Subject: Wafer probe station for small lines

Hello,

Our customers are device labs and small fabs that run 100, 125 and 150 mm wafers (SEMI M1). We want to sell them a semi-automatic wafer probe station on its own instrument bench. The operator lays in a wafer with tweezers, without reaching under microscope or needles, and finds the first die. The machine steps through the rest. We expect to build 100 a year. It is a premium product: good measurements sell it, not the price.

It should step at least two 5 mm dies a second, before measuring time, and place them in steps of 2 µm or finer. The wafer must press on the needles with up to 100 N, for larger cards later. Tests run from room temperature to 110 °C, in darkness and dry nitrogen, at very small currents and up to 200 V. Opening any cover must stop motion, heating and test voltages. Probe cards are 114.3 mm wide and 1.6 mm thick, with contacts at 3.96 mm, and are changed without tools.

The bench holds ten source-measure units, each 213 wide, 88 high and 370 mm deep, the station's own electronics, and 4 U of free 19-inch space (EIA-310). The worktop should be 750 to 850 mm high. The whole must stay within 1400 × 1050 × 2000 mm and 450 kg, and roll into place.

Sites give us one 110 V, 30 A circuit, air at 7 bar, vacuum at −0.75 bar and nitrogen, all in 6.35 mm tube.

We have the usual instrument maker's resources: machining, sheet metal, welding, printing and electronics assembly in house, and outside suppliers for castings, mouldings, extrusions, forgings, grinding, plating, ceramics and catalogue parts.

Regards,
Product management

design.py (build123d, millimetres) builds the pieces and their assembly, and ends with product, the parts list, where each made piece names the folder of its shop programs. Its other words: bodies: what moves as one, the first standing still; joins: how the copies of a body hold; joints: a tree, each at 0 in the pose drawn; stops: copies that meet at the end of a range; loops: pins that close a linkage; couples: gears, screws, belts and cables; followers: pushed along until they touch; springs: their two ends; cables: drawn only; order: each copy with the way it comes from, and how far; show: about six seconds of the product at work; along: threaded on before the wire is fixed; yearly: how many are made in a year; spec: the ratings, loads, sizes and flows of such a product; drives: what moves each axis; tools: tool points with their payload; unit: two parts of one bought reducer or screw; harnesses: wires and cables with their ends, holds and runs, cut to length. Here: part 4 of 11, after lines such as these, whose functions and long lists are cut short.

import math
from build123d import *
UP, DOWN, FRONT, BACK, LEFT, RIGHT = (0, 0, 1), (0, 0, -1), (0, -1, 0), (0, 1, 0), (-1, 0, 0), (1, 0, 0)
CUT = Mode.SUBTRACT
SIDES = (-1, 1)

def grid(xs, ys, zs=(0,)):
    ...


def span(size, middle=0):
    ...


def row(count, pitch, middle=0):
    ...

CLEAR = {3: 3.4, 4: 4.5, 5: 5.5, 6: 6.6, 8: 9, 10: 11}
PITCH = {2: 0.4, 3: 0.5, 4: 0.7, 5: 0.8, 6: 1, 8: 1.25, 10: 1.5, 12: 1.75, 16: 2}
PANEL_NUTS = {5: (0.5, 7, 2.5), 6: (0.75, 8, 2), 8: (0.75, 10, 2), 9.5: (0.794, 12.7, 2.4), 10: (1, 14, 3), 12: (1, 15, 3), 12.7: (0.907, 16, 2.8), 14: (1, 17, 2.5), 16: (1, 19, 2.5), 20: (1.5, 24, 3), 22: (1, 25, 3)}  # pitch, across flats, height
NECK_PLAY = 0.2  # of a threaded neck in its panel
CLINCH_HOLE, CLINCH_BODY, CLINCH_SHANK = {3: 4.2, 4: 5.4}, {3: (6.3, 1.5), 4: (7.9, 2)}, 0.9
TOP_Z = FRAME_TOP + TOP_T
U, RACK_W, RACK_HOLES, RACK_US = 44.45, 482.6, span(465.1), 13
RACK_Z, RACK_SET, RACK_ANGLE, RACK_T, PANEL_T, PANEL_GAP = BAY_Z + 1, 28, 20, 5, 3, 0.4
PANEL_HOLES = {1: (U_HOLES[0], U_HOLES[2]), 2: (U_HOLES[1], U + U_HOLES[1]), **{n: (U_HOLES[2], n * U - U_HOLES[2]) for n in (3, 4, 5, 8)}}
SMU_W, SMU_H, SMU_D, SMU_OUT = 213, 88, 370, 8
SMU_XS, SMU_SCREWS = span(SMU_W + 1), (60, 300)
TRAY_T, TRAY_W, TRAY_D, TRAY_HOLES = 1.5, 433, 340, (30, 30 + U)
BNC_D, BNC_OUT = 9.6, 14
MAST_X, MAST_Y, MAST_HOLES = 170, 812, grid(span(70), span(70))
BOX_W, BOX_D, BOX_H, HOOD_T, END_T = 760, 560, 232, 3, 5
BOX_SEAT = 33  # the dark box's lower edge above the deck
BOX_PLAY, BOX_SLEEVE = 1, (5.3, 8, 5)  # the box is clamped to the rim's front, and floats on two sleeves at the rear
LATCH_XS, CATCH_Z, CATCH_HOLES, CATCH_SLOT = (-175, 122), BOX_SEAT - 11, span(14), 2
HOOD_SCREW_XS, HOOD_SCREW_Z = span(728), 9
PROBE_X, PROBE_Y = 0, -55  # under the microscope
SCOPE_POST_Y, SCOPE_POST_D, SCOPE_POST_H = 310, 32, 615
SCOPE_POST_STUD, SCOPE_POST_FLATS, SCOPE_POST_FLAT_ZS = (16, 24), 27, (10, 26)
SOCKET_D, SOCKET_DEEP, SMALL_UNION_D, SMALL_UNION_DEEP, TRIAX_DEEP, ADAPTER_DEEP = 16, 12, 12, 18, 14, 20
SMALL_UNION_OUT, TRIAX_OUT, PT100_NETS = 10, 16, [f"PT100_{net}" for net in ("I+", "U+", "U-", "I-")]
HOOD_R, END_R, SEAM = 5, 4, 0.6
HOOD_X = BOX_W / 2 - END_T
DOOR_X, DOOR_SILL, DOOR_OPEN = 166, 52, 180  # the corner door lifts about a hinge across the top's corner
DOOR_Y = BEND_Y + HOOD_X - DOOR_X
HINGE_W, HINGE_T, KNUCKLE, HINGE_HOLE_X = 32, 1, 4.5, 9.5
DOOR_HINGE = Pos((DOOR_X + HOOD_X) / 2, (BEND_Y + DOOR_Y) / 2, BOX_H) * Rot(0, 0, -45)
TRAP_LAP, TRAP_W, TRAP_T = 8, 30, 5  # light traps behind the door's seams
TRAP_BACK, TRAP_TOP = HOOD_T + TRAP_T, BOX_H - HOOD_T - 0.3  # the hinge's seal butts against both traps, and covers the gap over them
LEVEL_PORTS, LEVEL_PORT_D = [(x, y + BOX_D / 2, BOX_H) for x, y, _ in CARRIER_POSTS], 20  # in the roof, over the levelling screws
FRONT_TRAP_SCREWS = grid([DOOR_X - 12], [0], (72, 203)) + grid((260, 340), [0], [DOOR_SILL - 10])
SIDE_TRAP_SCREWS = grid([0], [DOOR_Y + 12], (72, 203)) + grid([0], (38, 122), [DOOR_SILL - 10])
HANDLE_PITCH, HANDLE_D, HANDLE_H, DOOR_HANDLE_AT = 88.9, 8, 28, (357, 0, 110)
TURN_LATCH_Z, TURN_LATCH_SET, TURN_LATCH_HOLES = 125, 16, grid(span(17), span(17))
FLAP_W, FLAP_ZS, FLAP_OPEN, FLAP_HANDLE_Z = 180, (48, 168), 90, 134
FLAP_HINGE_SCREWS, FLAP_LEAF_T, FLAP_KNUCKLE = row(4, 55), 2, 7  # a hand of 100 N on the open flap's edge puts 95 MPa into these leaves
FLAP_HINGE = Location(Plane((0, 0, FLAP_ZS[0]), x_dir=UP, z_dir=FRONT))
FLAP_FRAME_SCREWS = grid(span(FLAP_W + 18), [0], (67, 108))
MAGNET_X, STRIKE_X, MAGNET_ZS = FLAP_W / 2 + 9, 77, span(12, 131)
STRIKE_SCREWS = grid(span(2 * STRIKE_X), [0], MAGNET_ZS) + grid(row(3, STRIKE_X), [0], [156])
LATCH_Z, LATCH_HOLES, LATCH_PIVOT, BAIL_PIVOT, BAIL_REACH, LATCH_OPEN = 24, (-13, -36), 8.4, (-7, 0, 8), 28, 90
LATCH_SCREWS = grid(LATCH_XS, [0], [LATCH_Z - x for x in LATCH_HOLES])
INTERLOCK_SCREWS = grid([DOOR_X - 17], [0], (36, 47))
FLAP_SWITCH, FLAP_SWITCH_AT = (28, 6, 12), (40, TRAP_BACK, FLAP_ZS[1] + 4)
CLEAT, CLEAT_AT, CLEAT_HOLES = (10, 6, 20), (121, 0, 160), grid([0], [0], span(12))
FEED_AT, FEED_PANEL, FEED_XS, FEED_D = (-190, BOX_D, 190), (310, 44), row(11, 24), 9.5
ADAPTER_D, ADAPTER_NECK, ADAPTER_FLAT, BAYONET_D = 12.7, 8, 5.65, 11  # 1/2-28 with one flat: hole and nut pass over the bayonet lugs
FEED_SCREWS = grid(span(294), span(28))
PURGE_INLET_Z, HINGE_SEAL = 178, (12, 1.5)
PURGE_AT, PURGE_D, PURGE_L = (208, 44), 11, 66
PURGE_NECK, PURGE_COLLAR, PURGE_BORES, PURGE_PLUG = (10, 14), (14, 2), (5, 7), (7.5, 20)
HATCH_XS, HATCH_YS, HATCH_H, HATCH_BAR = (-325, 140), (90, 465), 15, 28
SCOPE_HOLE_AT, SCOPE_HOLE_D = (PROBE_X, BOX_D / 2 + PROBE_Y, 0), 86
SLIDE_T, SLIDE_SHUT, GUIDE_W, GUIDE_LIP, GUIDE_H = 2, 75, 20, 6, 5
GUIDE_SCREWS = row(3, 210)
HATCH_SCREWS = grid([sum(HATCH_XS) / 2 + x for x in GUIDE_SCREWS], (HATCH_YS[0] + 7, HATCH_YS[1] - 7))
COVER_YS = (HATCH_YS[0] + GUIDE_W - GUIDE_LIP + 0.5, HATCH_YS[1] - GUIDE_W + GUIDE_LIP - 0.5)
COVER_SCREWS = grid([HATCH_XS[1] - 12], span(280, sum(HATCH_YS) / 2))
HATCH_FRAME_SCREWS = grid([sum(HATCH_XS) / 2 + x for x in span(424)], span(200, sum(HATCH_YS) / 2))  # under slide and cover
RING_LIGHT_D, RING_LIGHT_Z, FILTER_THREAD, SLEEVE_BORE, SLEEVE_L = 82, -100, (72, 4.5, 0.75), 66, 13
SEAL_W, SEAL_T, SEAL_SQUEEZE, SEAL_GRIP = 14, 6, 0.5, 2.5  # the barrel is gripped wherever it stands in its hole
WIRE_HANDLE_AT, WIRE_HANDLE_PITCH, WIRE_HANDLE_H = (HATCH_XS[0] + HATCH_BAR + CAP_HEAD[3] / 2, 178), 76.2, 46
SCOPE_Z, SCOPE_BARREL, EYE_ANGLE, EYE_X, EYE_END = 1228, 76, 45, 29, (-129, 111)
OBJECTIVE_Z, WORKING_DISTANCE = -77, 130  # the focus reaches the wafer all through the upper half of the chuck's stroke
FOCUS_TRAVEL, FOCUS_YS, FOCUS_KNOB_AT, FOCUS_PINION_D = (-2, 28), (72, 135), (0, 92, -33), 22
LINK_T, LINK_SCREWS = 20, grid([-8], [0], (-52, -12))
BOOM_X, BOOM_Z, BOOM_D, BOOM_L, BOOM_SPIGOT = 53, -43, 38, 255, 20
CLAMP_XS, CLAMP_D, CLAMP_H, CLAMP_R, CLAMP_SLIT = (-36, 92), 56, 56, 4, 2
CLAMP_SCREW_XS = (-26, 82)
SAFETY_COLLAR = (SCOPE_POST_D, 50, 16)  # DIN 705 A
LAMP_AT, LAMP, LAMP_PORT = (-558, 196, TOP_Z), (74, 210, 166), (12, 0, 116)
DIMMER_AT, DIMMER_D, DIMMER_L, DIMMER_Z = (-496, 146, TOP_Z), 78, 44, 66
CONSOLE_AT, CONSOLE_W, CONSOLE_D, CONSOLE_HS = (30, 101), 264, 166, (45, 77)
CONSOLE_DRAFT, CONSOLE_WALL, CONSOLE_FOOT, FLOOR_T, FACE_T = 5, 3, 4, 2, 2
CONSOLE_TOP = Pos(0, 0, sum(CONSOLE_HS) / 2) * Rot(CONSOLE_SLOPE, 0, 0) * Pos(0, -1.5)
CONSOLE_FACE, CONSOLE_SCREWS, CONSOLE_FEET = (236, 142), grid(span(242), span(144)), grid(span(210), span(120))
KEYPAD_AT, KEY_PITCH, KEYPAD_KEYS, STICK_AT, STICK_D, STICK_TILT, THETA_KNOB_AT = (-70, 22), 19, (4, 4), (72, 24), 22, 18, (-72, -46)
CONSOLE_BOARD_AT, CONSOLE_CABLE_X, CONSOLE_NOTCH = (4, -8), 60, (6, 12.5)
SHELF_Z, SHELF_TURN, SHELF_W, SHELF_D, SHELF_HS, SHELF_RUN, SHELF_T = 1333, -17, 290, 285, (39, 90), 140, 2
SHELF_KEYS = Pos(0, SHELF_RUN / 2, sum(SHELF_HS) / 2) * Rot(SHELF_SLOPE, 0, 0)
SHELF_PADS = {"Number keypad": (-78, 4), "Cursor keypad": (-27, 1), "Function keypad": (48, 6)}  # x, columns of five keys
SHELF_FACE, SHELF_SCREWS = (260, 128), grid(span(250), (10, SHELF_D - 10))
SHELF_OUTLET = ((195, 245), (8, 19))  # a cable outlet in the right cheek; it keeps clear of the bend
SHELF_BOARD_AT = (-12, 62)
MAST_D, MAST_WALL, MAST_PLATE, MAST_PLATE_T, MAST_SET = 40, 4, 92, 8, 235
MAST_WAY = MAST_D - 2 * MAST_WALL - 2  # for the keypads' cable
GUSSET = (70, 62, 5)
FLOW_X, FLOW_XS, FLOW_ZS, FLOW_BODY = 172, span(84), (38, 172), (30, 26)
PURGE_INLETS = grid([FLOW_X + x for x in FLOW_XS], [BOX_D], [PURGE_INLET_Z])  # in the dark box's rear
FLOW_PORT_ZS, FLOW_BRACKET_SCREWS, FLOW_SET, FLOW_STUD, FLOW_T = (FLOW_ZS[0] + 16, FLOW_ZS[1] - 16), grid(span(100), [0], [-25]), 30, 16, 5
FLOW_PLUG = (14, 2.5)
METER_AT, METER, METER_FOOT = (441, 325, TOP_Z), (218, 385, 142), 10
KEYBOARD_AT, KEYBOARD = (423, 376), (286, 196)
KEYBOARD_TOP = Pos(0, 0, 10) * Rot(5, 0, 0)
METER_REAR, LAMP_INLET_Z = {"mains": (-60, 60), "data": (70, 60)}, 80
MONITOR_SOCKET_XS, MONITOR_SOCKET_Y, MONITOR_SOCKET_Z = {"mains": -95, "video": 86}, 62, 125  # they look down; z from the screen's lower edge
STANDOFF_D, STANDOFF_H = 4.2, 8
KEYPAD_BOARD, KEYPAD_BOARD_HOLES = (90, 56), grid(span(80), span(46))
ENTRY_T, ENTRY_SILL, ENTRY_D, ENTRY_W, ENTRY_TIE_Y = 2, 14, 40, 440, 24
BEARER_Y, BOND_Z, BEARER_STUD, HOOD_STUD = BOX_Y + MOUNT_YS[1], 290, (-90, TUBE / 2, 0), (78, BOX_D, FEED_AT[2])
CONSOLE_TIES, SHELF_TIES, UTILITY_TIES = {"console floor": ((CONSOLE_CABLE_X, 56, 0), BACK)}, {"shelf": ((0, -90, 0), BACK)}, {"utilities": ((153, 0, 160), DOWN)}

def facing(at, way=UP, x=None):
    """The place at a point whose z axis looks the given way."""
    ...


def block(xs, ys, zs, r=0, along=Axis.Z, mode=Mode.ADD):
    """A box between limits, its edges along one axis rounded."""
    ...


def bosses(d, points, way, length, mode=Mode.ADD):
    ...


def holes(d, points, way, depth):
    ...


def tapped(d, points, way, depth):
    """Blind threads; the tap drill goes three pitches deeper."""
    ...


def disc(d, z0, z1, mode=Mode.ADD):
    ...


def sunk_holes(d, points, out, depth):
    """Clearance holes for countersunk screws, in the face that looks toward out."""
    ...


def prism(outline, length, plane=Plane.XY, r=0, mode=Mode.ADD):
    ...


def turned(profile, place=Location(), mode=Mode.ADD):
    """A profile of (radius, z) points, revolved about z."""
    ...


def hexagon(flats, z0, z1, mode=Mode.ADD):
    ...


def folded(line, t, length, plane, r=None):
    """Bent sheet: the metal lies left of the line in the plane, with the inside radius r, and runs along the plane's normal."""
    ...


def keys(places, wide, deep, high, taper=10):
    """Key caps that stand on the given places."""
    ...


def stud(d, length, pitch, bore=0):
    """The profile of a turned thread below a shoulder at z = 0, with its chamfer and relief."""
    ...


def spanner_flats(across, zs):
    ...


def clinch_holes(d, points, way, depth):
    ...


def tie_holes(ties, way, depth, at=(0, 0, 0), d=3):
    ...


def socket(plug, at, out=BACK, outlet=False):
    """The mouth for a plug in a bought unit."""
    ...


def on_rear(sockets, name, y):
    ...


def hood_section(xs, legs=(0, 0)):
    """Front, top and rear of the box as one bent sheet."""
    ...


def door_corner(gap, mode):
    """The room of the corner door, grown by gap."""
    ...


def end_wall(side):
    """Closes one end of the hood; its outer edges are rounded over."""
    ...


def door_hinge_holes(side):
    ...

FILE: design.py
def make_hood():
    with BuildPart() as hood:
        hood_section(span(2 * HOOD_X))
        door_corner(SEAM / 2, CUT)
        block(span(FLAP_W + 2 * SEAM), (0, HOOD_T), (FLAP_ZS[0] - SEAM / 2, FLAP_ZS[1] + SEAM), mode=CUT)
        block((HATCH_XS[0] + HATCH_BAR, HATCH_XS[1] - HATCH_BAR), (HATCH_YS[0] + HATCH_BAR, HATCH_YS[1] - HATCH_BAR), (BOX_H - HOOD_T, BOX_H), 8, mode=CUT)
        with Locations((0, 0, BOX_H)):
            clinch_holes(4, HATCH_SCREWS + HATCH_FRAME_SCREWS, DOWN, HOOD_T)
        holes(CLEAR[4], FRONT_TRAP_SCREWS + FLAP_FRAME_SCREWS + INTERLOCK_SCREWS + grid(span(2 * MAGNET_X), [0], MAGNET_ZS), BACK, HOOD_T)
        holes(CLEAR[5], grid(HOOD_SCREW_XS, [0], [HOOD_SCREW_Z]), BACK, HOOD_T)
        holes(BOX_SLEEVE[1] + 0.5, grid(HOOD_SCREW_XS, [BOX_D], [HOOD_SCREW_Z]), FRONT, HOOD_T)
        clinch_holes(4, LATCH_SCREWS, BACK, HOOD_T)
        with Locations(facing((DOOR_X - TURN_LATCH_SET, 0, TURN_LATCH_Z), FRONT, RIGHT)):
            holes(CLEAR[3], TURN_LATCH_HOLES, DOWN, HOOD_T)
        with Locations(FLAP_HINGE):
            holes(3, grid([-HINGE_HOLE_X], FLAP_HINGE_SCREWS), DOWN, HOOD_T)
        with Locations(CLEAT_AT):
            holes(CLEAR[3], CLEAT_HOLES, BACK, HOOD_T)
        door_hinge_holes(-1)
        with Locations(facing(FEED_AT, BACK, LEFT)):
            block(span(FEED_PANEL[0] - 40), span(22), (-HOOD_T, 0), 4, mode=CUT)
            clinch_holes(4, FEED_SCREWS, DOWN, HOOD_T)
        with Locations((FLOW_X, BOX_D, BOX_H)):
            clinch_holes(4, FLOW_BRACKET_SCREWS, FRONT, HOOD_T)
        holes(SMALL_UNION_D + NECK_PLAY, PURGE_INLETS, FRONT, HOOD_T)
        holes(CLEAR[5], [HOOD_STUD], FRONT, HOOD_T)
        holes(LEVEL_PORT_D, LEVEL_PORTS, DOWN, HOOD_T)
    return hood.part


def make_port_plug():
    """Shuts a levelling port against the light"""
    r = LEVEL_PORT_D / 2
    with BuildPart() as plug:
        turned([(0, 0), (r - 2, 0), (r - 2, -HOOD_T - 2), (r - 0.5, -HOOD_T - 2), (r + 0.6, -HOOD_T), (r, -HOOD_T), (r, 0), (r + 2, 0), (r + 1.5, 1), (0, 1)])
    return plug.part


def make_left_wall():
    with BuildPart() as wall:
        end_wall(-1)
    return wall.part


def make_right_wall():
    with BuildPart() as wall:
        end_wall(1)
        door_corner(SEAM / 2, CUT)
        with Locations((HOOD_X, 0)):
            holes(PURGE_NECK[0] + NECK_PLAY, [(0, *PURGE_AT)], RIGHT, END_T)
            holes(CLEAR[4], SIDE_TRAP_SCREWS, RIGHT, END_T)
        with Locations(facing((BOX_W / 2, DOOR_Y + TURN_LATCH_SET, TURN_LATCH_Z), RIGHT, FRONT)):
            holes(CLEAR[3], TURN_LATCH_HOLES, DOWN, END_T)
    return wall.part


def make_door_skin():
    with BuildPart() as skin:
        hood_section((DOOR_X, HOOD_X))
        door_corner(-SEAM / 2, Mode.INTERSECT)
        with Locations(DOOR_HANDLE_AT):
            holes(CLEAR[4], grid([0], [0], span(HANDLE_PITCH)), BACK, HOOD_T)
        door_hinge_holes(1)
    return skin.part


def make_door_side():
    with BuildPart() as side:
        end_wall(1)
        block((0, BOX_W), (-5, DOOR_Y - SEAM / 2), (DOOR_SILL + SEAM / 2, BOX_H + 5), mode=Mode.INTERSECT)
    return side.part


def light_trap(start, seam, plane):
    """An L behind the door's sill and its upright seam, up to the roof; the sill runs from start to the seam."""
    s, low = math.copysign(1, seam - start), DOOR_SILL + TRAP_LAP
    inner, outer = seam - s * TRAP_LAP, seam + s * TRAP_W
    with BuildSketch(plane, mode=Mode.PRIVATE) as outline:
        Polygon(*[(start, low - TRAP_W), (outer, low - TRAP_W), (outer, TRAP_TOP), (inner, TRAP_TOP), (inner, low), (start, low)][:: int(s)], align=None)
        fillet(outline.vertices().filter_by_position(Axis.Y, 0, low), 1.5)
    extrude(outline.sketch, TRAP_T, dir=plane.z_dir)


def make_front_trap():
    with BuildPart() as trap:
        light_trap(HOOD_X - 0.5, DOOR_X, Plane.XZ.offset(-TRAP_BACK))
        block((0, BOX_W), (HOOD_T, BOX_D), (0, TRAP_TOP), HOOD_R, Axis.X, Mode.INTERSECT)  # its top follows the hood's bend
        holes(4, FRONT_TRAP_SCREWS, BACK, TRAP_BACK)
        holes(CLEAR[4], INTERLOCK_SCREWS, BACK, TRAP_BACK)
        with Locations(facing((DOOR_X - TURN_LATCH_SET, 0, TURN_LATCH_Z), FRONT, RIGHT)):
            holes(3, TURN_LATCH_HOLES, DOWN, TRAP_BACK)
    return trap.part


def make_side_trap():
    with BuildPart() as trap:
        light_trap(TRAP_BACK, DOOR_Y, Plane.YZ.offset(-TRAP_T))
        holes(4, SIDE_TRAP_SCREWS, LEFT, TRAP_T)
        holes(PURGE_NECK[0] + NECK_PLAY, [(0, *PURGE_AT)], LEFT, TRAP_T)
        with Locations(facing((0, DOOR_Y + TURN_LATCH_SET, TURN_LATCH_Z), RIGHT, FRONT)):
            holes(3, TURN_LATCH_HOLES, DOWN, TRAP_T)
    return trap.part


def make_flap():
    with BuildPart() as flap:
        block(span(FLAP_W), (0, HOOD_T), (FLAP_ZS[0] + SEAM / 2, FLAP_ZS[1]), 1, Axis.Y)
        holes(CLEAR[4], STRIKE_SCREWS + grid(span(HANDLE_PITCH), [0], [FLAP_HANDLE_Z]), BACK, HOOD_T)
        with Locations(FLAP_HINGE):
            holes(3, grid([HINGE_HOLE_X], FLAP_HINGE_SCREWS), DOWN, HOOD_T)
    return flap.part


def make_flap_frame():
    """The light trap against which the flap shuts"""
    with BuildPart() as frame:
        block(span(FLAP_W + 34), (HOOD_T, TRAP_BACK), (FLAP_ZS[0] - 5, FLAP_ZS[1] + 12), 3, Axis.Y)
        block(span(FLAP_W - 10), (HOOD_T, TRAP_BACK), (FLAP_ZS[0] + 4, FLAP_ZS[1] - 4), 2, Axis.Y, CUT)
        holes(4, FLAP_FRAME_SCREWS, BACK, TRAP_BACK)
        holes(CLEAR[4], grid(span(2 * MAGNET_X), [0], MAGNET_ZS), BACK, TRAP_BACK)
    return frame.part


def make_flap_strike():
    """Steel behind the flap, for the two magnetic catches"""
    a, b, low, top = STRIKE_X + 6, STRIKE_X - 7, MAGNET_ZS[0] - 7, FLAP_ZS[1] - 6
    with BuildPart() as strike:
        prism([(-a, low), (-b, low), (-b, top - 14), (b, top - 14), (b, low), (a, low), (a, top), (-a, top)], TRAP_T, Plane.XZ.offset(-TRAP_BACK), 2)
        holes(4, STRIKE_SCREWS, BACK, TRAP_BACK)
    return strike.part


def make_magnetic_catch():
    with BuildPart() as catch:
        block((-28, 7), (0, 10), span(24), 2, Axis.Y)
        block((-28, -9), (0, 1), span(18), mode=CUT)  # between its pole plates
        holes(4, grid([0], [0], span(12)), BACK, 10)
    return catch.part


def make_lead_cleat():
    """Behind the two small screws beside the flap; the door switch's lead is tied to it"""
    wide, thick, high = CLEAT
    with BuildPart() as cleat:
        block(span(wide), (0, thick), span(high), 3, Axis.Y)
        block(span(wide), (2, 4), span(4), mode=CUT)
        holes(3, CLEAT_HOLES, BACK, thick)
    return cleat.part


def make_door_switch():
    with BuildPart() as switch:
        block((-7, 48), (0, 12), span(22), 2, Axis.Y)
        holes(4, grid([0], [0], span(11)), BACK, 10)
    return switch.part


def make_flap_switch():
    wide, deep, high = FLAP_SWITCH
    with BuildPart() as switch:
        block(span(wide), (0, deep), span(high), 1, Axis.Y)
    return switch.part


def make_door_magnet():
    with BuildPart() as magnet:
        block(span(20), (0, 5), span(10))
    return magnet.part


def make_hinge_leaf(side, length, ys, thick=HINGE_T, knuckle=KNUCKLE, stop_lug=False):
    """One leaf of a piano hinge, open flat on z = 0 with its pin along y; the leaf at -x holds the pin. Lugs on both leaves meet at a right angle."""
    rolls, r = row(9, length / 9), knuckle / 2
    near, far = r + 0.75, r + 2.25
    with BuildPart() as leaf:
        block((0, side * HINGE_W / 2), span(length), (0, thick))
        bosses(knuckle, [(0, -length / 2, r)], BACK, length)
        with Locations(*[(0, y) for y in rolls[side < 0 :: 2]]):
            block(span(knuckle + 0.6), span(length / 9 + 0.2), (0, knuckle), mode=CUT)
        bosses(knuckle - 2 * thick + 0.06 * (side > 0), [(0, -length / 2, r)], BACK, length, Mode.ADD if side < 0 else CUT)
        if stop_lug:
            prism([(side * x, z) for x, z in ((near, 0), (far, 0), (far, far + r), (near, near + r))][::side], length, Plane.XZ.offset(-length / 2))
            holes(CLEAR[3], grid([side * HINGE_HOLE_X], ys), UP, thick)
        else:
            sunk_holes(3, grid([side * HINGE_HOLE_X], ys, [thick]), UP, thick)
    return leaf.part


def make_bow_handle(pitch, high, d, screw):
    with BuildPart() as handle:
        with BuildLine(Plane.XZ) as path:
            FilletPolyline((-pitch / 2, 0), (-pitch / 2, high), (pitch / 2, high), (pitch / 2, 0), radius=1.2 * d)
        with BuildSketch():
            with Locations((-pitch / 2, 0)):
                Circle(d / 2)
        sweep(path=path.wire())
        holes(screw, grid(span(pitch), [0]), UP, 10)
    return handle.part


def make_turn_latch_base():
    """A quarter-turn latch; the two pegs end its travel."""
    with BuildPart() as base:
        block(span(26), span(26), (0, 2), 3)
        turned([(0, 0), (5.5, 0), (5.5, 5), (3, 5), (3, 11.1), (4.5, 11.1), (4.5, 12.5), (0, 12.5)])
        bosses(3, [(9.5, -4.5, 0), (-4.5, 9.5, 0)], UP, 8)
        holes(CLEAR[3], TURN_LATCH_HOLES, UP, 2)
        holes(6, [(x, y, 2) for x, y, _ in TURN_LATCH_HOLES], UP, 8)
    return base.part


def make_turn_latch_lever():
    with BuildPart() as lever:
        prism([(0, 5.05), (19, 5.05), (19, 0), (26, 0), (26, 8), (22, 11.05), (0, 11.05)], 6, Plane.XZ.offset(-3))
        prism([(-3, 9), (-5.2, 14), (-13.5, 27), (-18, 24), (-9, 9)], 6, Plane.XZ.offset(-3))
        disc(11, 5.05, 11.05)
        disc(6.1, 0, 12, CUT)
        disc(9.4, 11.05, 14, CUT)
    return lever.part


def make_turn_latch_knob():
    with BuildPart() as knob:
        with Locations(Pos(-20, 0, 32) * Rot(0, -32, 0)):
            Cylinder(11, 28)
        fillet(knob.edges().filter_by(GeomType.CIRCLE), 9)
        add(make_turn_latch_lever(), mode=CUT)
    return knob.part


def make_latch_base():
    with BuildPart() as base:
        block((-42, 5), span(14), (0, 1.2), 2)
        with Locations((0, -6.4), (0, 6.4)):
            block(span(8), span(1.2), (0, LATCH_PIVOT + 4), 0.5, Axis.Y)
        bosses(3, [(0, -8.9, LATCH_PIVOT)], BACK, 17.8)
        holes(4.3, grid(LATCH_HOLES, [0]), UP, 1.2)
    return base.part


def make_latch_lever():
    """Its nose meets the wall when it stands open."""
    nose = Vector(1, 0, -LATCH_PIVOT).rotate(Axis.Y, -LATCH_OPEN)
    with BuildPart() as lever:
        prism([(-50, 13.8), (-36, 10), (-10, 3), (3, 3), (nose.X, LATCH_PIVOT + nose.Z), (4, 13), (-4, 15), (-42, 15), (-50, 17)], 17, Plane.XZ.offset(-8.5))
        block((-42, 12), span(14.3), (0, 13.8), mode=CUT)
        block((-41, 12), span(9), (0, 18), mode=CUT)
        holes(3.1, [(0, -9, LATCH_PIVOT), (BAIL_PIVOT[0], -9, BAIL_PIVOT[2])], BACK, 18)
    return lever.part


def make_latch_bail():
    x, _, z = BAIL_PIVOT
    with BuildPart() as bail:
        with BuildLine() as path:
            FilletPolyline((x, -7.2, z), (x, -11.5, z), (BAIL_REACH, -11.5, z), (BAIL_REACH, 11.5, z), (x, 11.5, z), (x, 7.2, z), radius=2.5)
        with BuildSketch(Plane((x, -7.2, z), z_dir=FRONT)):
            Circle(1.5)
        sweep(path=path.wire())
    return bail.part


def make_latch_hook():
    """Drawn about its two screws; the bail pulls toward -x. It is set along its slots until the bail springs by 0.4 as the lever shuts."""
    bear, seat = BAIL_REACH - 1.5 - (BOX_SEAT + LATCH_Z - CATCH_Z), BAIL_PIVOT[2] - 1.5
    with BuildPart() as hook:
        block((bear, 6), span(25), (0, 1.2), 2)
        prism([(bear - 2, 0), (bear + 5.8, 0), (bear + 5.8, seat), (bear, seat), (bear, seat + 2.6), (bear + 2, seat + 4), (bear + 1, seat + 5.2), (bear - 2, seat + 3.5)], 6, Plane.XZ.offset(-3))
        with BuildSketch(), Locations(*grid([0], CATCH_HOLES)):
            SlotCenterToCenter(CATCH_SLOT, 4.3)
        extrude(amount=1.2, mode=CUT)
    return hook.part


def make_hinge_seal():
    """Stuck under the hood, it laps under the door along the whole seam; its mitred ends butt against the two light traps"""
    wide, thick = HINGE_SEAL
    with BuildPart() as seal:
        block(span(wide), span(BOX_D), (-thick, 0))
        with Locations(DOOR_HINGE.inverse()):
            block((0, HOOD_X - TRAP_T), (TRAP_BACK, BOX_D), (0, BOX_H), mode=Mode.INTERSECT)
    return seal.part


def make_door_buffer():
    with BuildPart() as buffer:
        turned([(0, 0), (0, -KNUCKLE), (5, -KNUCKLE), (6, 0)])
    return buffer.part


def make_feedthrough_panel():
    with BuildPart() as panel:
        block(span(FEED_PANEL[0]), span(FEED_PANEL[1]), (0, HOOD_T), 3)
        holes(SOCKET_D + NECK_PLAY, [(FEED_XS[0], 0, 0)], UP, HOOD_T)  # for the interlock
        with BuildSketch(), Locations(*grid(FEED_XS[1:], [0])):  # a D-hole for each needle's triaxial adapter
            Circle((ADAPTER_D + NECK_PLAY) / 2)
            with Locations((0, ADAPTER_FLAT + NECK_PLAY / 2)):
                Rectangle(ADAPTER_D, 2, align=(Align.CENTER, Align.MIN), mode=CUT)
        extrude(amount=HOOD_T, mode=CUT)
        holes(CLEAR[4], FEED_SCREWS, UP, HOOD_T)
    return panel.part


def make_triaxial_adapter():
    """Jack to jack; its flange stands on the panel at z = 0."""
    with BuildPart() as adapter:
        disc(ADAPTER_D, -ADAPTER_NECK, 0)
        block(span(ADAPTER_D), (ADAPTER_FLAT, ADAPTER_D), (-ADAPTER_NECK, 0), mode=CUT)
        disc(17, 0, 2)
        disc(BNC_D, -ADAPTER_DEEP, TRIAX_OUT)
        with PolarLocations(0, 3, 30):
            bosses(2, grid([0], [0], (4 - ADAPTER_DEEP, TRIAX_OUT - 4)), RIGHT, BAYONET_D / 2)
        disc(3, -ADAPTER_DEEP, TRIAX_OUT, CUT)
    return adapter.part


def make_purge_pipe():
    """Lets the purge gas out; a plug of black open-cell foam in its bore keeps the light out."""
    r, (narrow, wide), (collar, thick) = PURGE_D / 2, PURGE_BORES, PURGE_COLLAR
    with BuildPart() as pipe:
        turned([*stud(*PURGE_NECK, PANEL_NUTS[PURGE_NECK[0]][0], narrow), (collar / 2, 0), (collar / 2, thick), (r, thick + collar / 2 - r), (r, PURGE_L - 1), (r - 1, PURGE_L), (wide / 2, PURGE_L), (wide / 2, 10.4), (narrow / 2, 10)])
    return pipe.part


def make_purge_plug():
    with BuildPart() as plug:
        disc(PURGE_PLUG[0], 0, PURGE_PLUG[1])
    return plug.part


def make_hatch_frame():
    with BuildPart() as frame:
        block(HATCH_XS, HATCH_YS, (0, HATCH_H), 2)
        block((HATCH_XS[0] + HATCH_BAR, HATCH_XS[1] - HATCH_BAR), (HATCH_YS[0] + HATCH_BAR, HATCH_YS[1] - HATCH_BAR), (0, HATCH_H), 8, mode=CUT)
        holes(CLEAR[4], HATCH_SCREWS, UP, HATCH_H)
        holes(4, COVER_SCREWS, UP, HATCH_H)
        with Locations((0, 0, HATCH_H)):
            sunk_holes(4, HATCH_FRAME_SCREWS, UP, HATCH_H)
    return frame.part


def make_hatch_guide():
    length, heel = HATCH_XS[1] - HATCH_XS[0], GUIDE_W - GUIDE_LIP
    with BuildPart() as guide:
        prism([(0, 0), (heel, 0), (heel, SLIDE_T + 0.3), (GUIDE_W, SLIDE_T + 0.3), (GUIDE_W, GUIDE_H), (0, GUIDE_H)], length, Plane.YZ.offset(-length / 2))
        sunk_holes(4, grid(GUIDE_SCREWS, [7], [GUIDE_H]), UP, GUIDE_H)
    return guide.part


def make_hatch_cover():
    with BuildPart() as cover:
        block((PROBE_X, HATCH_XS[1]), COVER_YS, (0, SLIDE_T))
        holes(SCOPE_HOLE_D, [SCOPE_HOLE_AT], UP, SLIDE_T)
        holes(CLEAR[4], COVER_SCREWS, UP, SLIDE_T)
    return cover.part


def make_hatch_slide():
    with BuildPart() as slide:
        with Locations((-SLIDE_SHUT, 0)):
            block((HATCH_XS[0], PROBE_X), COVER_YS, (0, SLIDE_T), 1.5)
            holes(SCOPE_HOLE_D, [SCOPE_HOLE_AT], UP, SLIDE_T)
        with Locations(WIRE_HANDLE_AT):
            holes(CLEAR[3], grid([0], span(WIRE_HANDLE_PITCH)), UP, SLIDE_T)
    return slide.part


def make_hatch_seal():
    """Soft black foam under the meeting edges of cover and slide: shut, the two press on each other and close round the microscope"""
    ys = [y - SCOPE_HOLE_AT[1] for y in span(HATCH_YS[1] - HATCH_YS[0] - 2 * HATCH_BAR - 1, sum(HATCH_YS) / 2)]
    with BuildPart() as seal:
        disc(RING_LIGHT_D + 2 * SEAL_W, *span(SEAL_T))
        block((-SEAL_W, SEAL_W), ys, span(SEAL_T))
        block((-RING_LIGHT_D, -SEAL_SQUEEZE), span(BOX_D), span(SEAL_T), mode=CUT)
        disc(RING_LIGHT_D - 2 * SEAL_GRIP, *span(SEAL_T), CUT)
    return seal.part


# Microscope and its light


def eye_frame(x=0):
    """At the end of an eyepiece, with z toward the eye."""
    return Pos(x, *EYE_END) * Rot(90 - EYE_ANGLE, 0, 0)


def make_microscope_body():
    barrel = SCOPE_BARREL / 2 - 0.05
    with BuildPart() as body:
        for z, y, wide, deep, r in ((12, 0, 88, 88, 40), (35, -2, 90, 90, 38), (60, -6, 86, 86, 32), (78, -13, 76, 68, 28), (86, -20, 60, 44, 20)):
            with BuildSketch(Plane.XY.offset(z)):
                with Locations((0, y)):
                    RectangleRounded(wide, deep, r)
        loft()
        turned([(0, -72), (24, -72), (24, OBJECTIVE_Z), (35, OBJECTIVE_Z), (36.5, -70), (barrel, -32), (barrel, 0), (46, 0), (46, 13), (45, 15), (0, 15)])
        turned([(42, 14), (47, 14), (48, 15), (48, 25), (47, 27), (42, 27)])  # zoom ring
        turned([(0, 45), (2.5, 45), (2.5, 56), (4, 56), (4, 66), (0, 66)], facing((0, 0, 21), RIGHT))  # its thumb screw
        for s in SIDES:  # prism housings
            for z, y, a, b in ((-38, 14, 23, 28), (-43, 16, 27, 33), (-62, 17, 28, 35), (-84, 17, 28, 34), (-95, 17, 23, 28), (-100, 17, 14, 17)):
                with BuildSketch(Plane(eye_frame(s * EYE_X) * Pos(0, y, z))):
                    Ellipse(b, a, 90)
            loft()
    return body.part


def make_microscope_eyepieces():
    with BuildPart() as eyepieces:
        for s in SIDES:
            turned([(0, -38), (18, -38), (19, -37), (19, -23), (18, -22), (15, -21), (15, -12), (17, -11), (16.5, -1), (15.5, 0), (11, 0), (10, -4), (0, -4)], eye_frame(s * EYE_X))
    return eyepieces.part


def make_ring_light():
    with BuildPart() as light:
        turned([(28, RING_LIGHT_Z), (RING_LIGHT_D / 2, RING_LIGHT_Z), (RING_LIGHT_D / 2, OBJECTIVE_Z), (24, OBJECTIVE_Z), (24, -73), (22, -73), (22, -82)])
        disc(FILTER_THREAD[0], RING_LIGHT_Z, RING_LIGHT_Z + FILTER_THREAD[1] + 1.5, CUT)
        bosses(12, [(-36, 0, -82)], LEFT, 34)
    return light.part


def make_light_sleeve():
    """Screws into the ring light's filter thread, and carries its barrel on down, so that the hatch's seals bear up to 8 over the focus on the wafer. Racked fully up, it clears the hatch's guides by 3"""
    r = RING_LIGHT_D / 2
    with BuildPart() as sleeve:
        turned([*stud(*FILTER_THREAD, SLEEVE_BORE), (r, 0), (r, SLEEVE_L - 2), (r - 2, SLEEVE_L), (SLEEVE_BORE / 2, SLEEVE_L)])
    return sleeve.part


def dovetail(play):
    y = FOCUS_YS[0]
    return [(-12 - play, y - 1), (12 + play, y - 1), (17 + play, y + 8 + play), (-17 - play, y + 8 + play)]


def make_focus_slide():
    with BuildPart() as slide:
        disc(94, -25, 0)
        fillet(slide.edges().filter_by(GeomType.CIRCLE), 2)
        block(span(48), (30, 62), (-25, 0))
        block(span(56), (60, FOCUS_YS[0] - 0.05), (-58, 20), 2)
        prism(dovetail(0), 48, Plane.XY.offset(-58))
        disc(SCOPE_BARREL, -25, 0, CUT)
        holes(4, [(-SCOPE_BARREL / 2 + 1, 0, -12)], LEFT, 12)
    return slide.part


def make_focus_block():
    with BuildPart() as focus:
        block(span(60), FOCUS_YS, (-66, 24), 4, Axis.X)
        prism(dovetail(0.05), 48 + FOCUS_TRAVEL[1] - FOCUS_TRAVEL[0], Plane.XY.offset(-58 + FOCUS_TRAVEL[0]), mode=CUT)
        holes(FOCUS_PINION_D + 0.06, [(-30, *FOCUS_KNOB_AT[1:])], RIGHT, 60)
        with Locations((0, FOCUS_YS[1])):
            holes(6, LINK_SCREWS, FRONT, 14)
    return focus.part


def make_focus_knobs():
    half = [(FOCUS_PINION_D / 2, 30.05), (17, 30.05), (17, 36), (27, 37), (27, 54), (24, 58), (10, 58), (9, 56), (0, 56)]
    with BuildPart() as knobs:
        turned([(r, -z) for r, z in half[::-1]] + half, facing(FOCUS_KNOB_AT, RIGHT))
        with Locations(facing(FOCUS_KNOB_AT, RIGHT)), PolarLocations(28, 20):  # flutes
            Cylinder(2, 120, mode=CUT)
    return knobs.part


def make_boom_link():
    with BuildPart() as link:
        prism([(-30, -66), (BOOM_X + 22, -66), (BOOM_X + 22, -22), (30, 0), (-30, 0)], LINK_T, Plane.XZ.offset(-LINK_T), 8)
        holes(CLEAR[6], LINK_SCREWS, BACK, LINK_T)
        holes(CLEAR[10], [(BOOM_X, 0, BOOM_Z)], BACK, LINK_T)
        holes(BOOM_SPIGOT, [(BOOM_X, LINK_T, BOOM_Z)], FRONT, 9)
    return link.part


def make_boom():
    r, spigot = BOOM_D / 2 - 0.02, BOOM_SPIGOT / 2 - 0.02
    with BuildPart() as boom:
        turned([(0, -8), (spigot - 0.5, -8), (spigot, -7.5), (spigot, 0), (r - 1, 0), (r, 1), (r, BOOM_L - 2), (r - 2, BOOM_L), (0, BOOM_L)])
        tapped(10, [(0, 0, -8)], UP, 20)
    return boom.part

def make_cross_clamp():
    """Slit at both ends: one screw shuts it on the post, the other on the boom."""
    (left, right), (post_screw, boom_screw) = CLAMP_XS, CLAMP_SCREW_XS
    with BuildPart() as clamp:
        block(CLAMP_XS, span(CLAMP_D), span(CLAMP_H), CLAMP_R)
        disc(SCOPE_POST_D, *span(CLAMP_H), CUT)
        holes(BOOM_D, [(BOOM_X, -CLAMP_D / 2, 0)], BACK, CLAMP_D)
        block((left, 0), span(CLAMP_SLIT), span(CLAMP_H), mode=CUT)
        block((BOOM_X, right), span(CLAMP_D), span(CLAMP_SLIT), mode=CUT)
        holes(CLEAR[6], [(post_screw, 0, 0)], BACK, CLAMP_D)
        holes(6, [(post_screw, 0, 0)], FRONT, CLAMP_D)
        holes(CLEAR[6], [(boom_screw, 0, 0)], UP, CLAMP_H)
        holes(6, [(boom_screw, 0, 0)], DOWN, CLAMP_H)
    return clamp.part


def make_safety_collar():
    """The cross clamp rests on it, so that the microscope keeps its height when it is racked fully up, loosened and swung aside to the left."""
    bore, outside, high = SAFETY_COLLAR
    with BuildPart() as collar:
        disc(outside, *span(high))
        disc(bore, *span(high), CUT)
        chamfer(collar.edges().filter_by(GeomType.CIRCLE), 0.6)
        holes(8, [(0, 0, 0)], LEFT, outside)
    return collar.part


def make_microscope_post():
    r = SCOPE_POST_D / 2 - 0.02
    with BuildPart() as post:
        turned([*stud(*SCOPE_POST_STUD, PITCH[SCOPE_POST_STUD[0]]), (r, 0), (r, SCOPE_POST_H - 1), (r - 1, SCOPE_POST_H), (0, SCOPE_POST_H)])
        spanner_flats(SCOPE_POST_FLATS, SCOPE_POST_FLAT_ZS)
    return post.part


def make_illuminator_case():
    wide, deep, high = LAMP
    with BuildPart() as case:
        block(span(wide), (0, deep), (5, high), 4, Axis.Y)
        bosses(12, grid((-10, 28), (20, deep - 20)), UP, 5)
        with Locations(*grid([0], row(9, 12, deep / 2 + 20), [high])):
            block(span(wide - 24), span(4), (-2, 0), mode=CUT)  # vents
        socket("C13", (0, deep, LAMP_INLET_Z))
    return case.part


def make_illuminator_fittings():
    with BuildPart() as fittings:
        turned([(0, 0), (15, 0), (15, 8), (10, 10), (10, 24), (0, 24)], facing(LAMP_PORT, FRONT))
        keys(on_front([-4], [146]), 34, 10, 4)
    return fittings.part


def make_dimmer_case():
    with BuildPart() as case:
        bosses(DIMMER_D, [(0, 0, DIMMER_Z)], BACK, DIMMER_L)
        fillet(case.edges().filter_by(GeomType.CIRCLE), 4)
        prism([(-36, 0), (36, 0), (30, DIMMER_Z), (-30, DIMMER_Z)], DIMMER_L - 10, Plane.XZ.offset(5 - DIMMER_L))
    return case.part


def make_dimmer_knob():
    with BuildPart() as knob:
        turned([(0, 0), (17, 0), (17, 3), (13, 4), (12, 16), (8, 16), (8, 14), (0, 14)], facing((0, 0, DIMMER_Z), FRONT))
    return knob.part


# Joystick console


def make_console_case():
    with BuildPart() as case:
        with BuildSketch():
            RectangleRounded(CONSOLE_W, CONSOLE_D, 11)
        extrude(amount=CONSOLE_HS[1] + 2, taper=CONSOLE_DRAFT)
        split(bisect_by=Plane(CONSOLE_TOP), keep=Keep.BOTTOM)
        fillet(case.faces().filter_by(Plane(CONSOLE_TOP))[0].edges(), 2.5)
        with BuildPart(mode=CUT):
            with BuildSketch():
                RectangleRounded(CONSOLE_W - 2 * CONSOLE_WALL, CONSOLE_D - 2 * CONSOLE_WALL, 11 - CONSOLE_WALL)
            extrude(amount=CONSOLE_HS[1], taper=CONSOLE_DRAFT)
            split(bisect_by=Plane(CONSOLE_TOP).offset(-FACE_T - CONSOLE_WALL), keep=Keep.BOTTOM)
        with Locations(CONSOLE_TOP):
            block(span(CONSOLE_FACE[0] + 0.6), span(CONSOLE_FACE[1] + 0.6), (-FACE_T, 1), 3, mode=CUT)
            block(span(CONSOLE_FACE[0] - 12), span(CONSOLE_FACE[1] - 12), (-10, 0), 3, mode=CUT)
        with Locations((0, 0, FLOOR_T)):  # bosses for the floor
            bosses(17, CONSOLE_SCREWS, UP, 12)
            holes(2.4, CONSOLE_SCREWS, UP, 12)
        block(span(CONSOLE_NOTCH[0], CONSOLE_CABLE_X), span(4 * CONSOLE_WALL, CONSOLE_D / 2), span(2 * CONSOLE_NOTCH[1]), 2.5, Axis.Y, CUT)  # for the cable
    return case.part


def make_console_floor():
    with BuildPart() as floor:
        block(span(CONSOLE_W - 2 * CONSOLE_WALL - 1), span(CONSOLE_D - 2 * CONSOLE_WALL - 1), (0, FLOOR_T), 8)
        holes(CLEAR[3], CONSOLE_SCREWS, UP, FLOOR_T)
        tie_holes(CONSOLE_TIES, UP, FLOOR_T, d=CLINCH_HOLE[3])
        with Locations(CONSOLE_BOARD_AT):
            holes(STANDOFF_D, KEYPAD_BOARD_HOLES, UP, FLOOR_T)
    return floor.part


def keypad_window(columns, rows, depth):
    block(span(columns * KEY_PITCH - 2), span(rows * KEY_PITCH - 2), (-depth, 0), 1, mode=CUT)


def make_console_face():
    with BuildPart() as face:
        block(span(CONSOLE_FACE[0]), span(CONSOLE_FACE[1]), (-FACE_T, 0), 3)
        with Locations(KEYPAD_AT):
            keypad_window(*KEYPAD_KEYS, FACE_T)
        holes(STICK_D + NECK_PLAY, [STICK_AT], DOWN, FACE_T)
        holes(10 + NECK_PLAY, [THETA_KNOB_AT], DOWN, FACE_T)
    return face.part


def make_keypad(columns, rows):
    with BuildPart() as pad:
        block(span(columns * KEY_PITCH + 2), span(rows * KEY_PITCH + 2), (0, 2), 1)
        block(span(columns * KEY_PITCH - 2), span(rows * KEY_PITCH - 2), (-12, 0), 1)
        keys([Pos(p) for p in grid(row(columns, KEY_PITCH), row(rows, KEY_PITCH), [2])], KEY_PITCH - 1, KEY_PITCH - 1, 9, 14)
    return pad.part


def make_joystick_base():
    """The stick's ball lies at the origin; the cone of the mouth ends its tilt."""
    mouth = [(3 / math.cos(math.radians(STICK_TILT)) + z * math.tan(math.radians(STICK_TILT)), z) for z in (9, 0)]
    with BuildPart() as base:
        turned([(0, -32), (STICK_D / 2, -32), (STICK_D / 2, 0), (15, 0), (15, 3), (10, 9), *mouth, (0, 0)])
        Sphere(7.55, mode=CUT)
    return base.part


def make_joystick_stick():
    with BuildPart() as stick:
        turned([(0, 0), (3, 0), (3, 14), (6, 16), (8, 42), (12, 58), (12, 67), (9, 72), (0, 72)])
        Sphere(7.5)
    return stick.part


def make_joystick_button():
    with BuildPart() as button:
        turned([(0, 72), (5, 72), (5, 80), (3.5, 82), (0, 82)])
    return button.part


def make_tapping_screw():
    with BuildPart() as screw:
        turned([(0, -9.5), (1.45, -7.5), (1.45, 0), (2.8, 0), (2.8, 1.2), (1.6, 2.2), (0, 2.2)])
        hexagon(2, 1, 3, CUT)
    return screw.part


def make_rubber_foot():
    with BuildPart() as foot:
        turned([(0, 0), (0, -CONSOLE_FOOT), (5, -CONSOLE_FOOT), (6, 0)])
    return foot.part


# Monitor post and shelf


def make_mast():
    with BuildPart() as mast:
        disc(MAST_D, 0, SHELF_Z - TOP_Z - 2 * MAST_PLATE_T)
        disc(MAST_D - 2 * MAST_WALL, 0, SHELF_Z, CUT)
    return mast.part


def make_mast_plate():
    with BuildPart() as plate:
        block(span(MAST_PLATE), span(MAST_PLATE), (0, MAST_PLATE_T), 8)
        holes(CLEAR[8], MAST_HOLES, UP, MAST_PLATE_T)
        disc(MAST_WAY, 0, MAST_PLATE_T, CUT)  # cables run down the post
    return plate.part


def make_shelf_plate():
    """Inside the shelf: it stiffens the floor and takes the post's screws"""
    with BuildPart() as plate:
        block(span(SHELF_W - 70), (-130, MAST_PLATE / 2 - 1), (0, MAST_PLATE_T), 8)
        holes(8, MAST_HOLES, UP, MAST_PLATE_T)
        tie_holes(SHELF_TIES, UP, MAST_PLATE_T)
        disc(MAST_WAY, 0, MAST_PLATE_T, CUT)
    return plate.part


def make_mast_gusset():
    with BuildPart() as gusset:
        prism([(-MAST_D / 2, 0), (-MAST_PLATE / 2, 0), (-MAST_PLATE / 2, -4), (-MAST_D / 2 - 4, -GUSSET[1]), (-MAST_D / 2, -GUSSET[1])], GUSSET[2], Plane.YZ.offset(-GUSSET[2] / 2))
    return gusset.part


def make_shelf_tray():
    """Floor and both cheeks."""
    half, (low, high) = SHELF_W / 2, SHELF_HS
    with BuildPart() as tray:
        folded([(-half, high), (-half, 0), (half, 0), (half, high)], SHELF_T, SHELF_D, Plane.XZ.offset(-SHELF_D))
        prism([(0, low), (SHELF_RUN, high), (0, high)], SHELF_W, Plane.YZ.offset(-half), mode=CUT)
        holes(CLEAR[4], SHELF_SCREWS, UP, SHELF_T)
        block((half - SHELF_T, half), *SHELF_OUTLET, 2, Axis.X, CUT)
        with Locations(SHELF_BOARD_AT):
            holes(STANDOFF_D, KEYPAD_BOARD_HOLES, UP, SHELF_T)
        with Locations((0, MAST_SET)):
            holes(CLEAR[8], MAST_HOLES, UP, SHELF_T)
            disc(MAST_WAY, 0, SHELF_T, CUT)
    return tray.part


def make_shelf_cover():
    wide, (low, high), lip = SHELF_W - 2 * SHELF_T - 0.4, SHELF_HS, 17
    with BuildPart() as cover:
        folded([(SHELF_D - lip, SHELF_T), (SHELF_D, SHELF_T), (SHELF_D, high), (SHELF_RUN, high), (0, low), (0, SHELF_T), (lip, SHELF_T)], SHELF_T, wide, Plane.YZ.offset(-wide / 2))
        with GridLocations(wide, 0, 2, 1):  # clears the tray's bends
            block(span(6), (0, SHELF_D), (0, 3 * SHELF_T), mode=CUT)
        block(span(SHELF_W - 68), (SHELF_D - lip, SHELF_D), (0, 3 * SHELF_T), mode=CUT)  # and the plate
        clinch_holes(4, SHELF_SCREWS, UP, 2 * SHELF_T)
        with Locations(SHELF_KEYS):
            block(span(SHELF_FACE[0] - 16), span(SHELF_FACE[1] - 24), (-SHELF_T, 0), 3, mode=CUT)
    return cover.part


def make_shelf_face():
    with BuildPart() as face:
        block(span(SHELF_FACE[0]), span(SHELF_FACE[1]), (-FACE_T, 0), 3)
        for x, columns in SHELF_PADS.values():
            with Locations((x, 0)):
                keypad_window(columns, 5, FACE_T)
    return face.part


# Purge flow meters


def make_flow_bracket():
    wide = 2 * FLOW_XS[1] + 46
    with BuildPart() as bracket:
        folded([(FLOW_SET, FLOW_ZS[1] - 2), (FLOW_SET, 4), (0, 4), (0, -42)], FLOW_T, wide, Plane.YZ.offset(-wide / 2))
        with GridLocations(2 * FLOW_XS[1], 0, 3, 1):
            block(span(2 * FLOW_XS[1] - FLOW_BODY[0] + 2), span(20, FLOW_SET), (24, 200), 4, Axis.Y, CUT)
        holes(10 + NECK_PLAY, grid(FLOW_XS, [FLOW_SET], FLOW_PORT_ZS), BACK, FLOW_T)
        holes(CLEAR[4], FLOW_BRACKET_SCREWS, BACK, FLOW_T)
    return bracket.part


def make_flow_meter_body():
    """An acrylic block with a tapered bore; its two ports pass through the bracket."""
    wide, deep = FLOW_BODY
    with BuildPart() as body:
        block(span(wide), (-deep, 0), FLOW_ZS, 2)
        bosses(10, grid([0], [0], FLOW_PORT_ZS), BACK, FLOW_STUD)
        bosses(FLOW_PLUG[0], [(0, -deep / 2, FLOW_ZS[1])], UP, FLOW_PLUG[1])  # the plug over the float
        turned([(0, FLOW_PORT_ZS[0] - 4), (3, FLOW_PORT_ZS[0] - 4), (4.5, FLOW_PORT_ZS[1] + 4), (0, FLOW_PORT_ZS[1] + 4)], Pos(0, -deep / 2), CUT)
        holes(4, grid([0], [-deep / 2], FLOW_PORT_ZS), BACK, deep + 16)
        with Locations(*grid([7], [-deep], row(9, 8, sum(FLOW_ZS) / 2 + 8))):
            block(span(7), (0, 0.3), span(0.6), mode=CUT)  # scale
    return body.part


def make_flow_meter_knob():
    with BuildPart() as knob:
        turned([(0, 0), (4, 0), (4, 5), (7, 5), (6.5, 16), (0, 16)], facing((0, -FLOW_BODY[1], FLOW_PORT_ZS[0]), FRONT))
    return knob.part


# Bench meter, monitors, keyboard and mouse


def make_meter_case():
    wide, deep, high = METER
    with BuildPart() as case:
        block(span(wide), (0, deep), (METER_FOOT, METER_FOOT + high), 5, Axis.Y)
        block(span(wide - 10), (0, 4), (METER_FOOT + 4, METER_FOOT + high - 7), mode=CUT)
        with GridLocations(wide, 0, 2, 1):  # recessed side straps
            block(span(4), (28, deep - 28), span(32, METER_FOOT + high / 2), 6, Axis.X, CUT)
        bosses(24, grid(span(wide - 40), (30, deep - 30)), UP, METER_FOOT)
        socket("C13", on_rear(METER_REAR, "mains", deep))
        socket("USB-B", on_rear(METER_REAR, "data", deep))
    return case.part


def make_meter_panel():
    with BuildPart() as panel:
        block(span(METER[0] - 10), (1, 4), (METER_FOOT + 4, 102))
    return panel.part


def make_meter_display():
    with BuildPart() as display:
        block(span(METER[0] - 10), (2, 4), (102, METER_FOOT + METER[2] - 7))
        block((-58, 48), (1, 2), (112, 134), 2, Axis.Y)
    return display.part


def make_meter_keys():
    with BuildPart() as pad:
        keys(on_front(row(4, 13, 8), row(4, 15, 54), 1) + on_front(row(5, 13, -58), [84], 1) + on_front([-30], [62], 1) + on_front((46, 60, 78), (58, 82), 1) + on_front([66], [28], 1), 11, 12, 5)
        keys(on_front([-86], [124], 2), 24, 30, 3)
        bosses(20, [(66, 2, 120)], FRONT, 14)
    return pad.part


def make_meter_sockets():
    with BuildPart() as sockets:
        points = grid((-92, -66), [1], [44]) + grid([-36], [1], [26])
        bosses(11, points, FRONT, 16)
        holes(7, points, FRONT, 16)
    return sockets.part


def make_keyboard_case():
    wide, deep = KEYBOARD
    with BuildPart() as case:
        block(span(wide), (0, deep), (0, 30), 15)
        split(bisect_by=Plane(KEYBOARD_TOP), keep=Keep.BOTTOM)
        fillet(case.faces().filter_by(Plane(KEYBOARD_TOP))[0].edges(), 3)
        with Locations(KEYBOARD_TOP):
            block(span(80, -20), (14, 56), (-0.6, 0), 3, mode=CUT)  # touch pad
    return case.part


def make_keyboard_keys():
    with BuildPart() as pad:
        keys([KEYBOARD_TOP * Pos(p) for p in grid(row(14, KEY_PITCH), row(5, KEY_PITCH, 140)) + grid([x for x in row(14, KEY_PITCH) if abs(x) > 50], [83])], 17, 17, 6, 16)
        keys([KEYBOARD_TOP * Pos(0, 83)], 112, 17, 6, 16)
    return pad.part


def make_monitor_screen(size, z, chin):
    wide, high = size
    with BuildPart() as screen:
        block(span(wide - 44), (3, 4), (z + chin + 1, z + high - 22))
    return screen.part


def monitor_socket(name, z):
    return (MONITOR_SOCKET_XS[name], MONITOR_SOCKET_Y, z + MONITOR_SOCKET_Z)


def make_monitor_case(size, z, chin, foot, foot_at, stand, video):
    """The face lies on y = 0, and the foot stands on z = 0."""
    wide, high = size
    with BuildPart() as case:
        block(span(wide), (0, 24), (z, z + high), 6, Axis.Y)
        fillet(case.edges().group_by(Axis.Y)[0], 2)
        block(span(wide - 42), (0, 4), (z + chin, z + high - 21), mode=CUT)
        with BuildSketch(Plane((0, 24, z + high / 2), x_dir=RIGHT, z_dir=BACK)):
            RectangleRounded(wide - 50, high - 50, 40)
        extrude(amount=26, taper=35)
        block(span(stand), (36, 76), (8, z + high / 2), 8)
        block(span(230), (36, 74), (z + MONITOR_SOCKET_Z, z + high - 70), 6, Axis.Y)
        socket("C13", monitor_socket("mains", z), DOWN)
        if video == "BNC":
            bosses(BNC_D, [monitor_socket("video", z)], DOWN, BNC_OUT)
        else:
            socket(video, monitor_socket("video", z), DOWN)
        with Locations(foot_at):
            block(span(foot[0]), span(foot[1]), (0, 10), foot[1] / 3)
    return case.part


def make_monitor_buttons(xs, z):
    with BuildPart() as buttons:
        bosses(8, grid(xs, [0], [z]), FRONT, 1.5)
    return buttons.part


def make_mouse():
    with BuildPart() as mouse:
        for z, y, a, b in ((0, 0, 29, 50), (10, 0, 31, 53), (22, -3, 27, 45), (31, -8, 17, 28), (34, -10, 6, 10)):
            with BuildSketch(Plane.XY.offset(z)):
                with Locations((0, y)):
                    Ellipse(b, a, 90)
        loft()
        bosses(18, [(-3, 26, 21)], RIGHT, 6)
    return mouse.part


# Rack panels, instruments and controller


def rack_panel(units, zs=None, t=PANEL_T):
    block(span(RACK_W), (-t, 0), (PANEL_GAP, units * U - PANEL_GAP), 1.5, Axis.Y)
    holes(6.4, grid(RACK_HOLES, [0], zs or PANEL_HOLES[units]), FRONT, t)


def on_front(xs, zs, y=0):
    return [facing(p, FRONT, RIGHT) for p in grid(xs, [y], zs)]


def make_blank_panel(units):
    with BuildPart() as panel:
        rack_panel(units)
    return panel.part


def make_upper_blank():
    return make_blank_panel(3)


def make_lower_blank():
    return make_blank_panel(2)


def make_rear_cover():
    """Lets out the instruments' cooling air"""
    with BuildPart() as cover:
        rack_panel(8)
        with BuildSketch(Plane.XZ):
            with Locations((0, 4 * U)), GridLocations(105, 22, 4, 13):
                SlotOverall(85, 6)
        extrude(amount=PANEL_T, mode=CUT)
    return cover.part


def make_cable_entry():
    """Cables enter a bay over its rounded sill, and are tied to its shelf"""
    lip = ENTRY_SILL - 3 * ENTRY_T
    with BuildPart() as entry:
        rack_panel(1, t=ENTRY_T)
        block(span(ENTRY_W + 3 * ENTRY_T), (-ENTRY_T, 0), (lip, U), mode=CUT)
        folded([(ENTRY_D, ENTRY_SILL), (-ENTRY_T, ENTRY_SILL), (-ENTRY_T, lip)], ENTRY_T, ENTRY_W, Plane.YZ.offset(-ENTRY_W / 2))
        holes(5, grid(row(42, 10), [ENTRY_TIE_Y], [ENTRY_SILL]), DOWN, ENTRY_T)
    return entry.part


def make_card_pocket():
    with BuildPart() as pocket:
        block(span(148), (-2, 0), span(118), 2, Axis.Y)
        block(span(140), (-1.4, -0.6), (-55, 60), mode=CUT)
    return pocket.part


def make_instrument_tray():
    """The instruments stand on z = 0; the ears lie in front of the rack rails."""
    half, high, ear_z = TRAY_W / 2, SMU_H - 3, 8
    with BuildPart() as tray:
        folded([(-half, high), (-half, -TRAY_T), (half, -TRAY_T), (half, high)], TRAY_T, TRAY_D - 5, Plane.XZ.offset(-TRAY_D))
        folded([(half - TRAY_T, 6), (half - TRAY_T, -TRAY_T), (RACK_W / 2, -TRAY_T)], TRAY_T, high - ear_z, Plane.XY.offset(ear_z))
        folded([(-RACK_W / 2, -TRAY_T), (TRAY_T - half, -TRAY_T), (TRAY_T - half, 6)], TRAY_T, high - ear_z, Plane.XY.offset(ear_z))
        prism([(60, high), (TRAY_D, 25), (TRAY_D, high)], TRAY_W, Plane.YZ.offset(-half), mode=CUT)
        holes(6.4, grid(RACK_HOLES, [0], TRAY_HOLES), FRONT, TRAY_T)
        holes(CLEAR[4], grid(SMU_XS, SMU_SCREWS), DOWN, TRAY_T)
    return tray.part
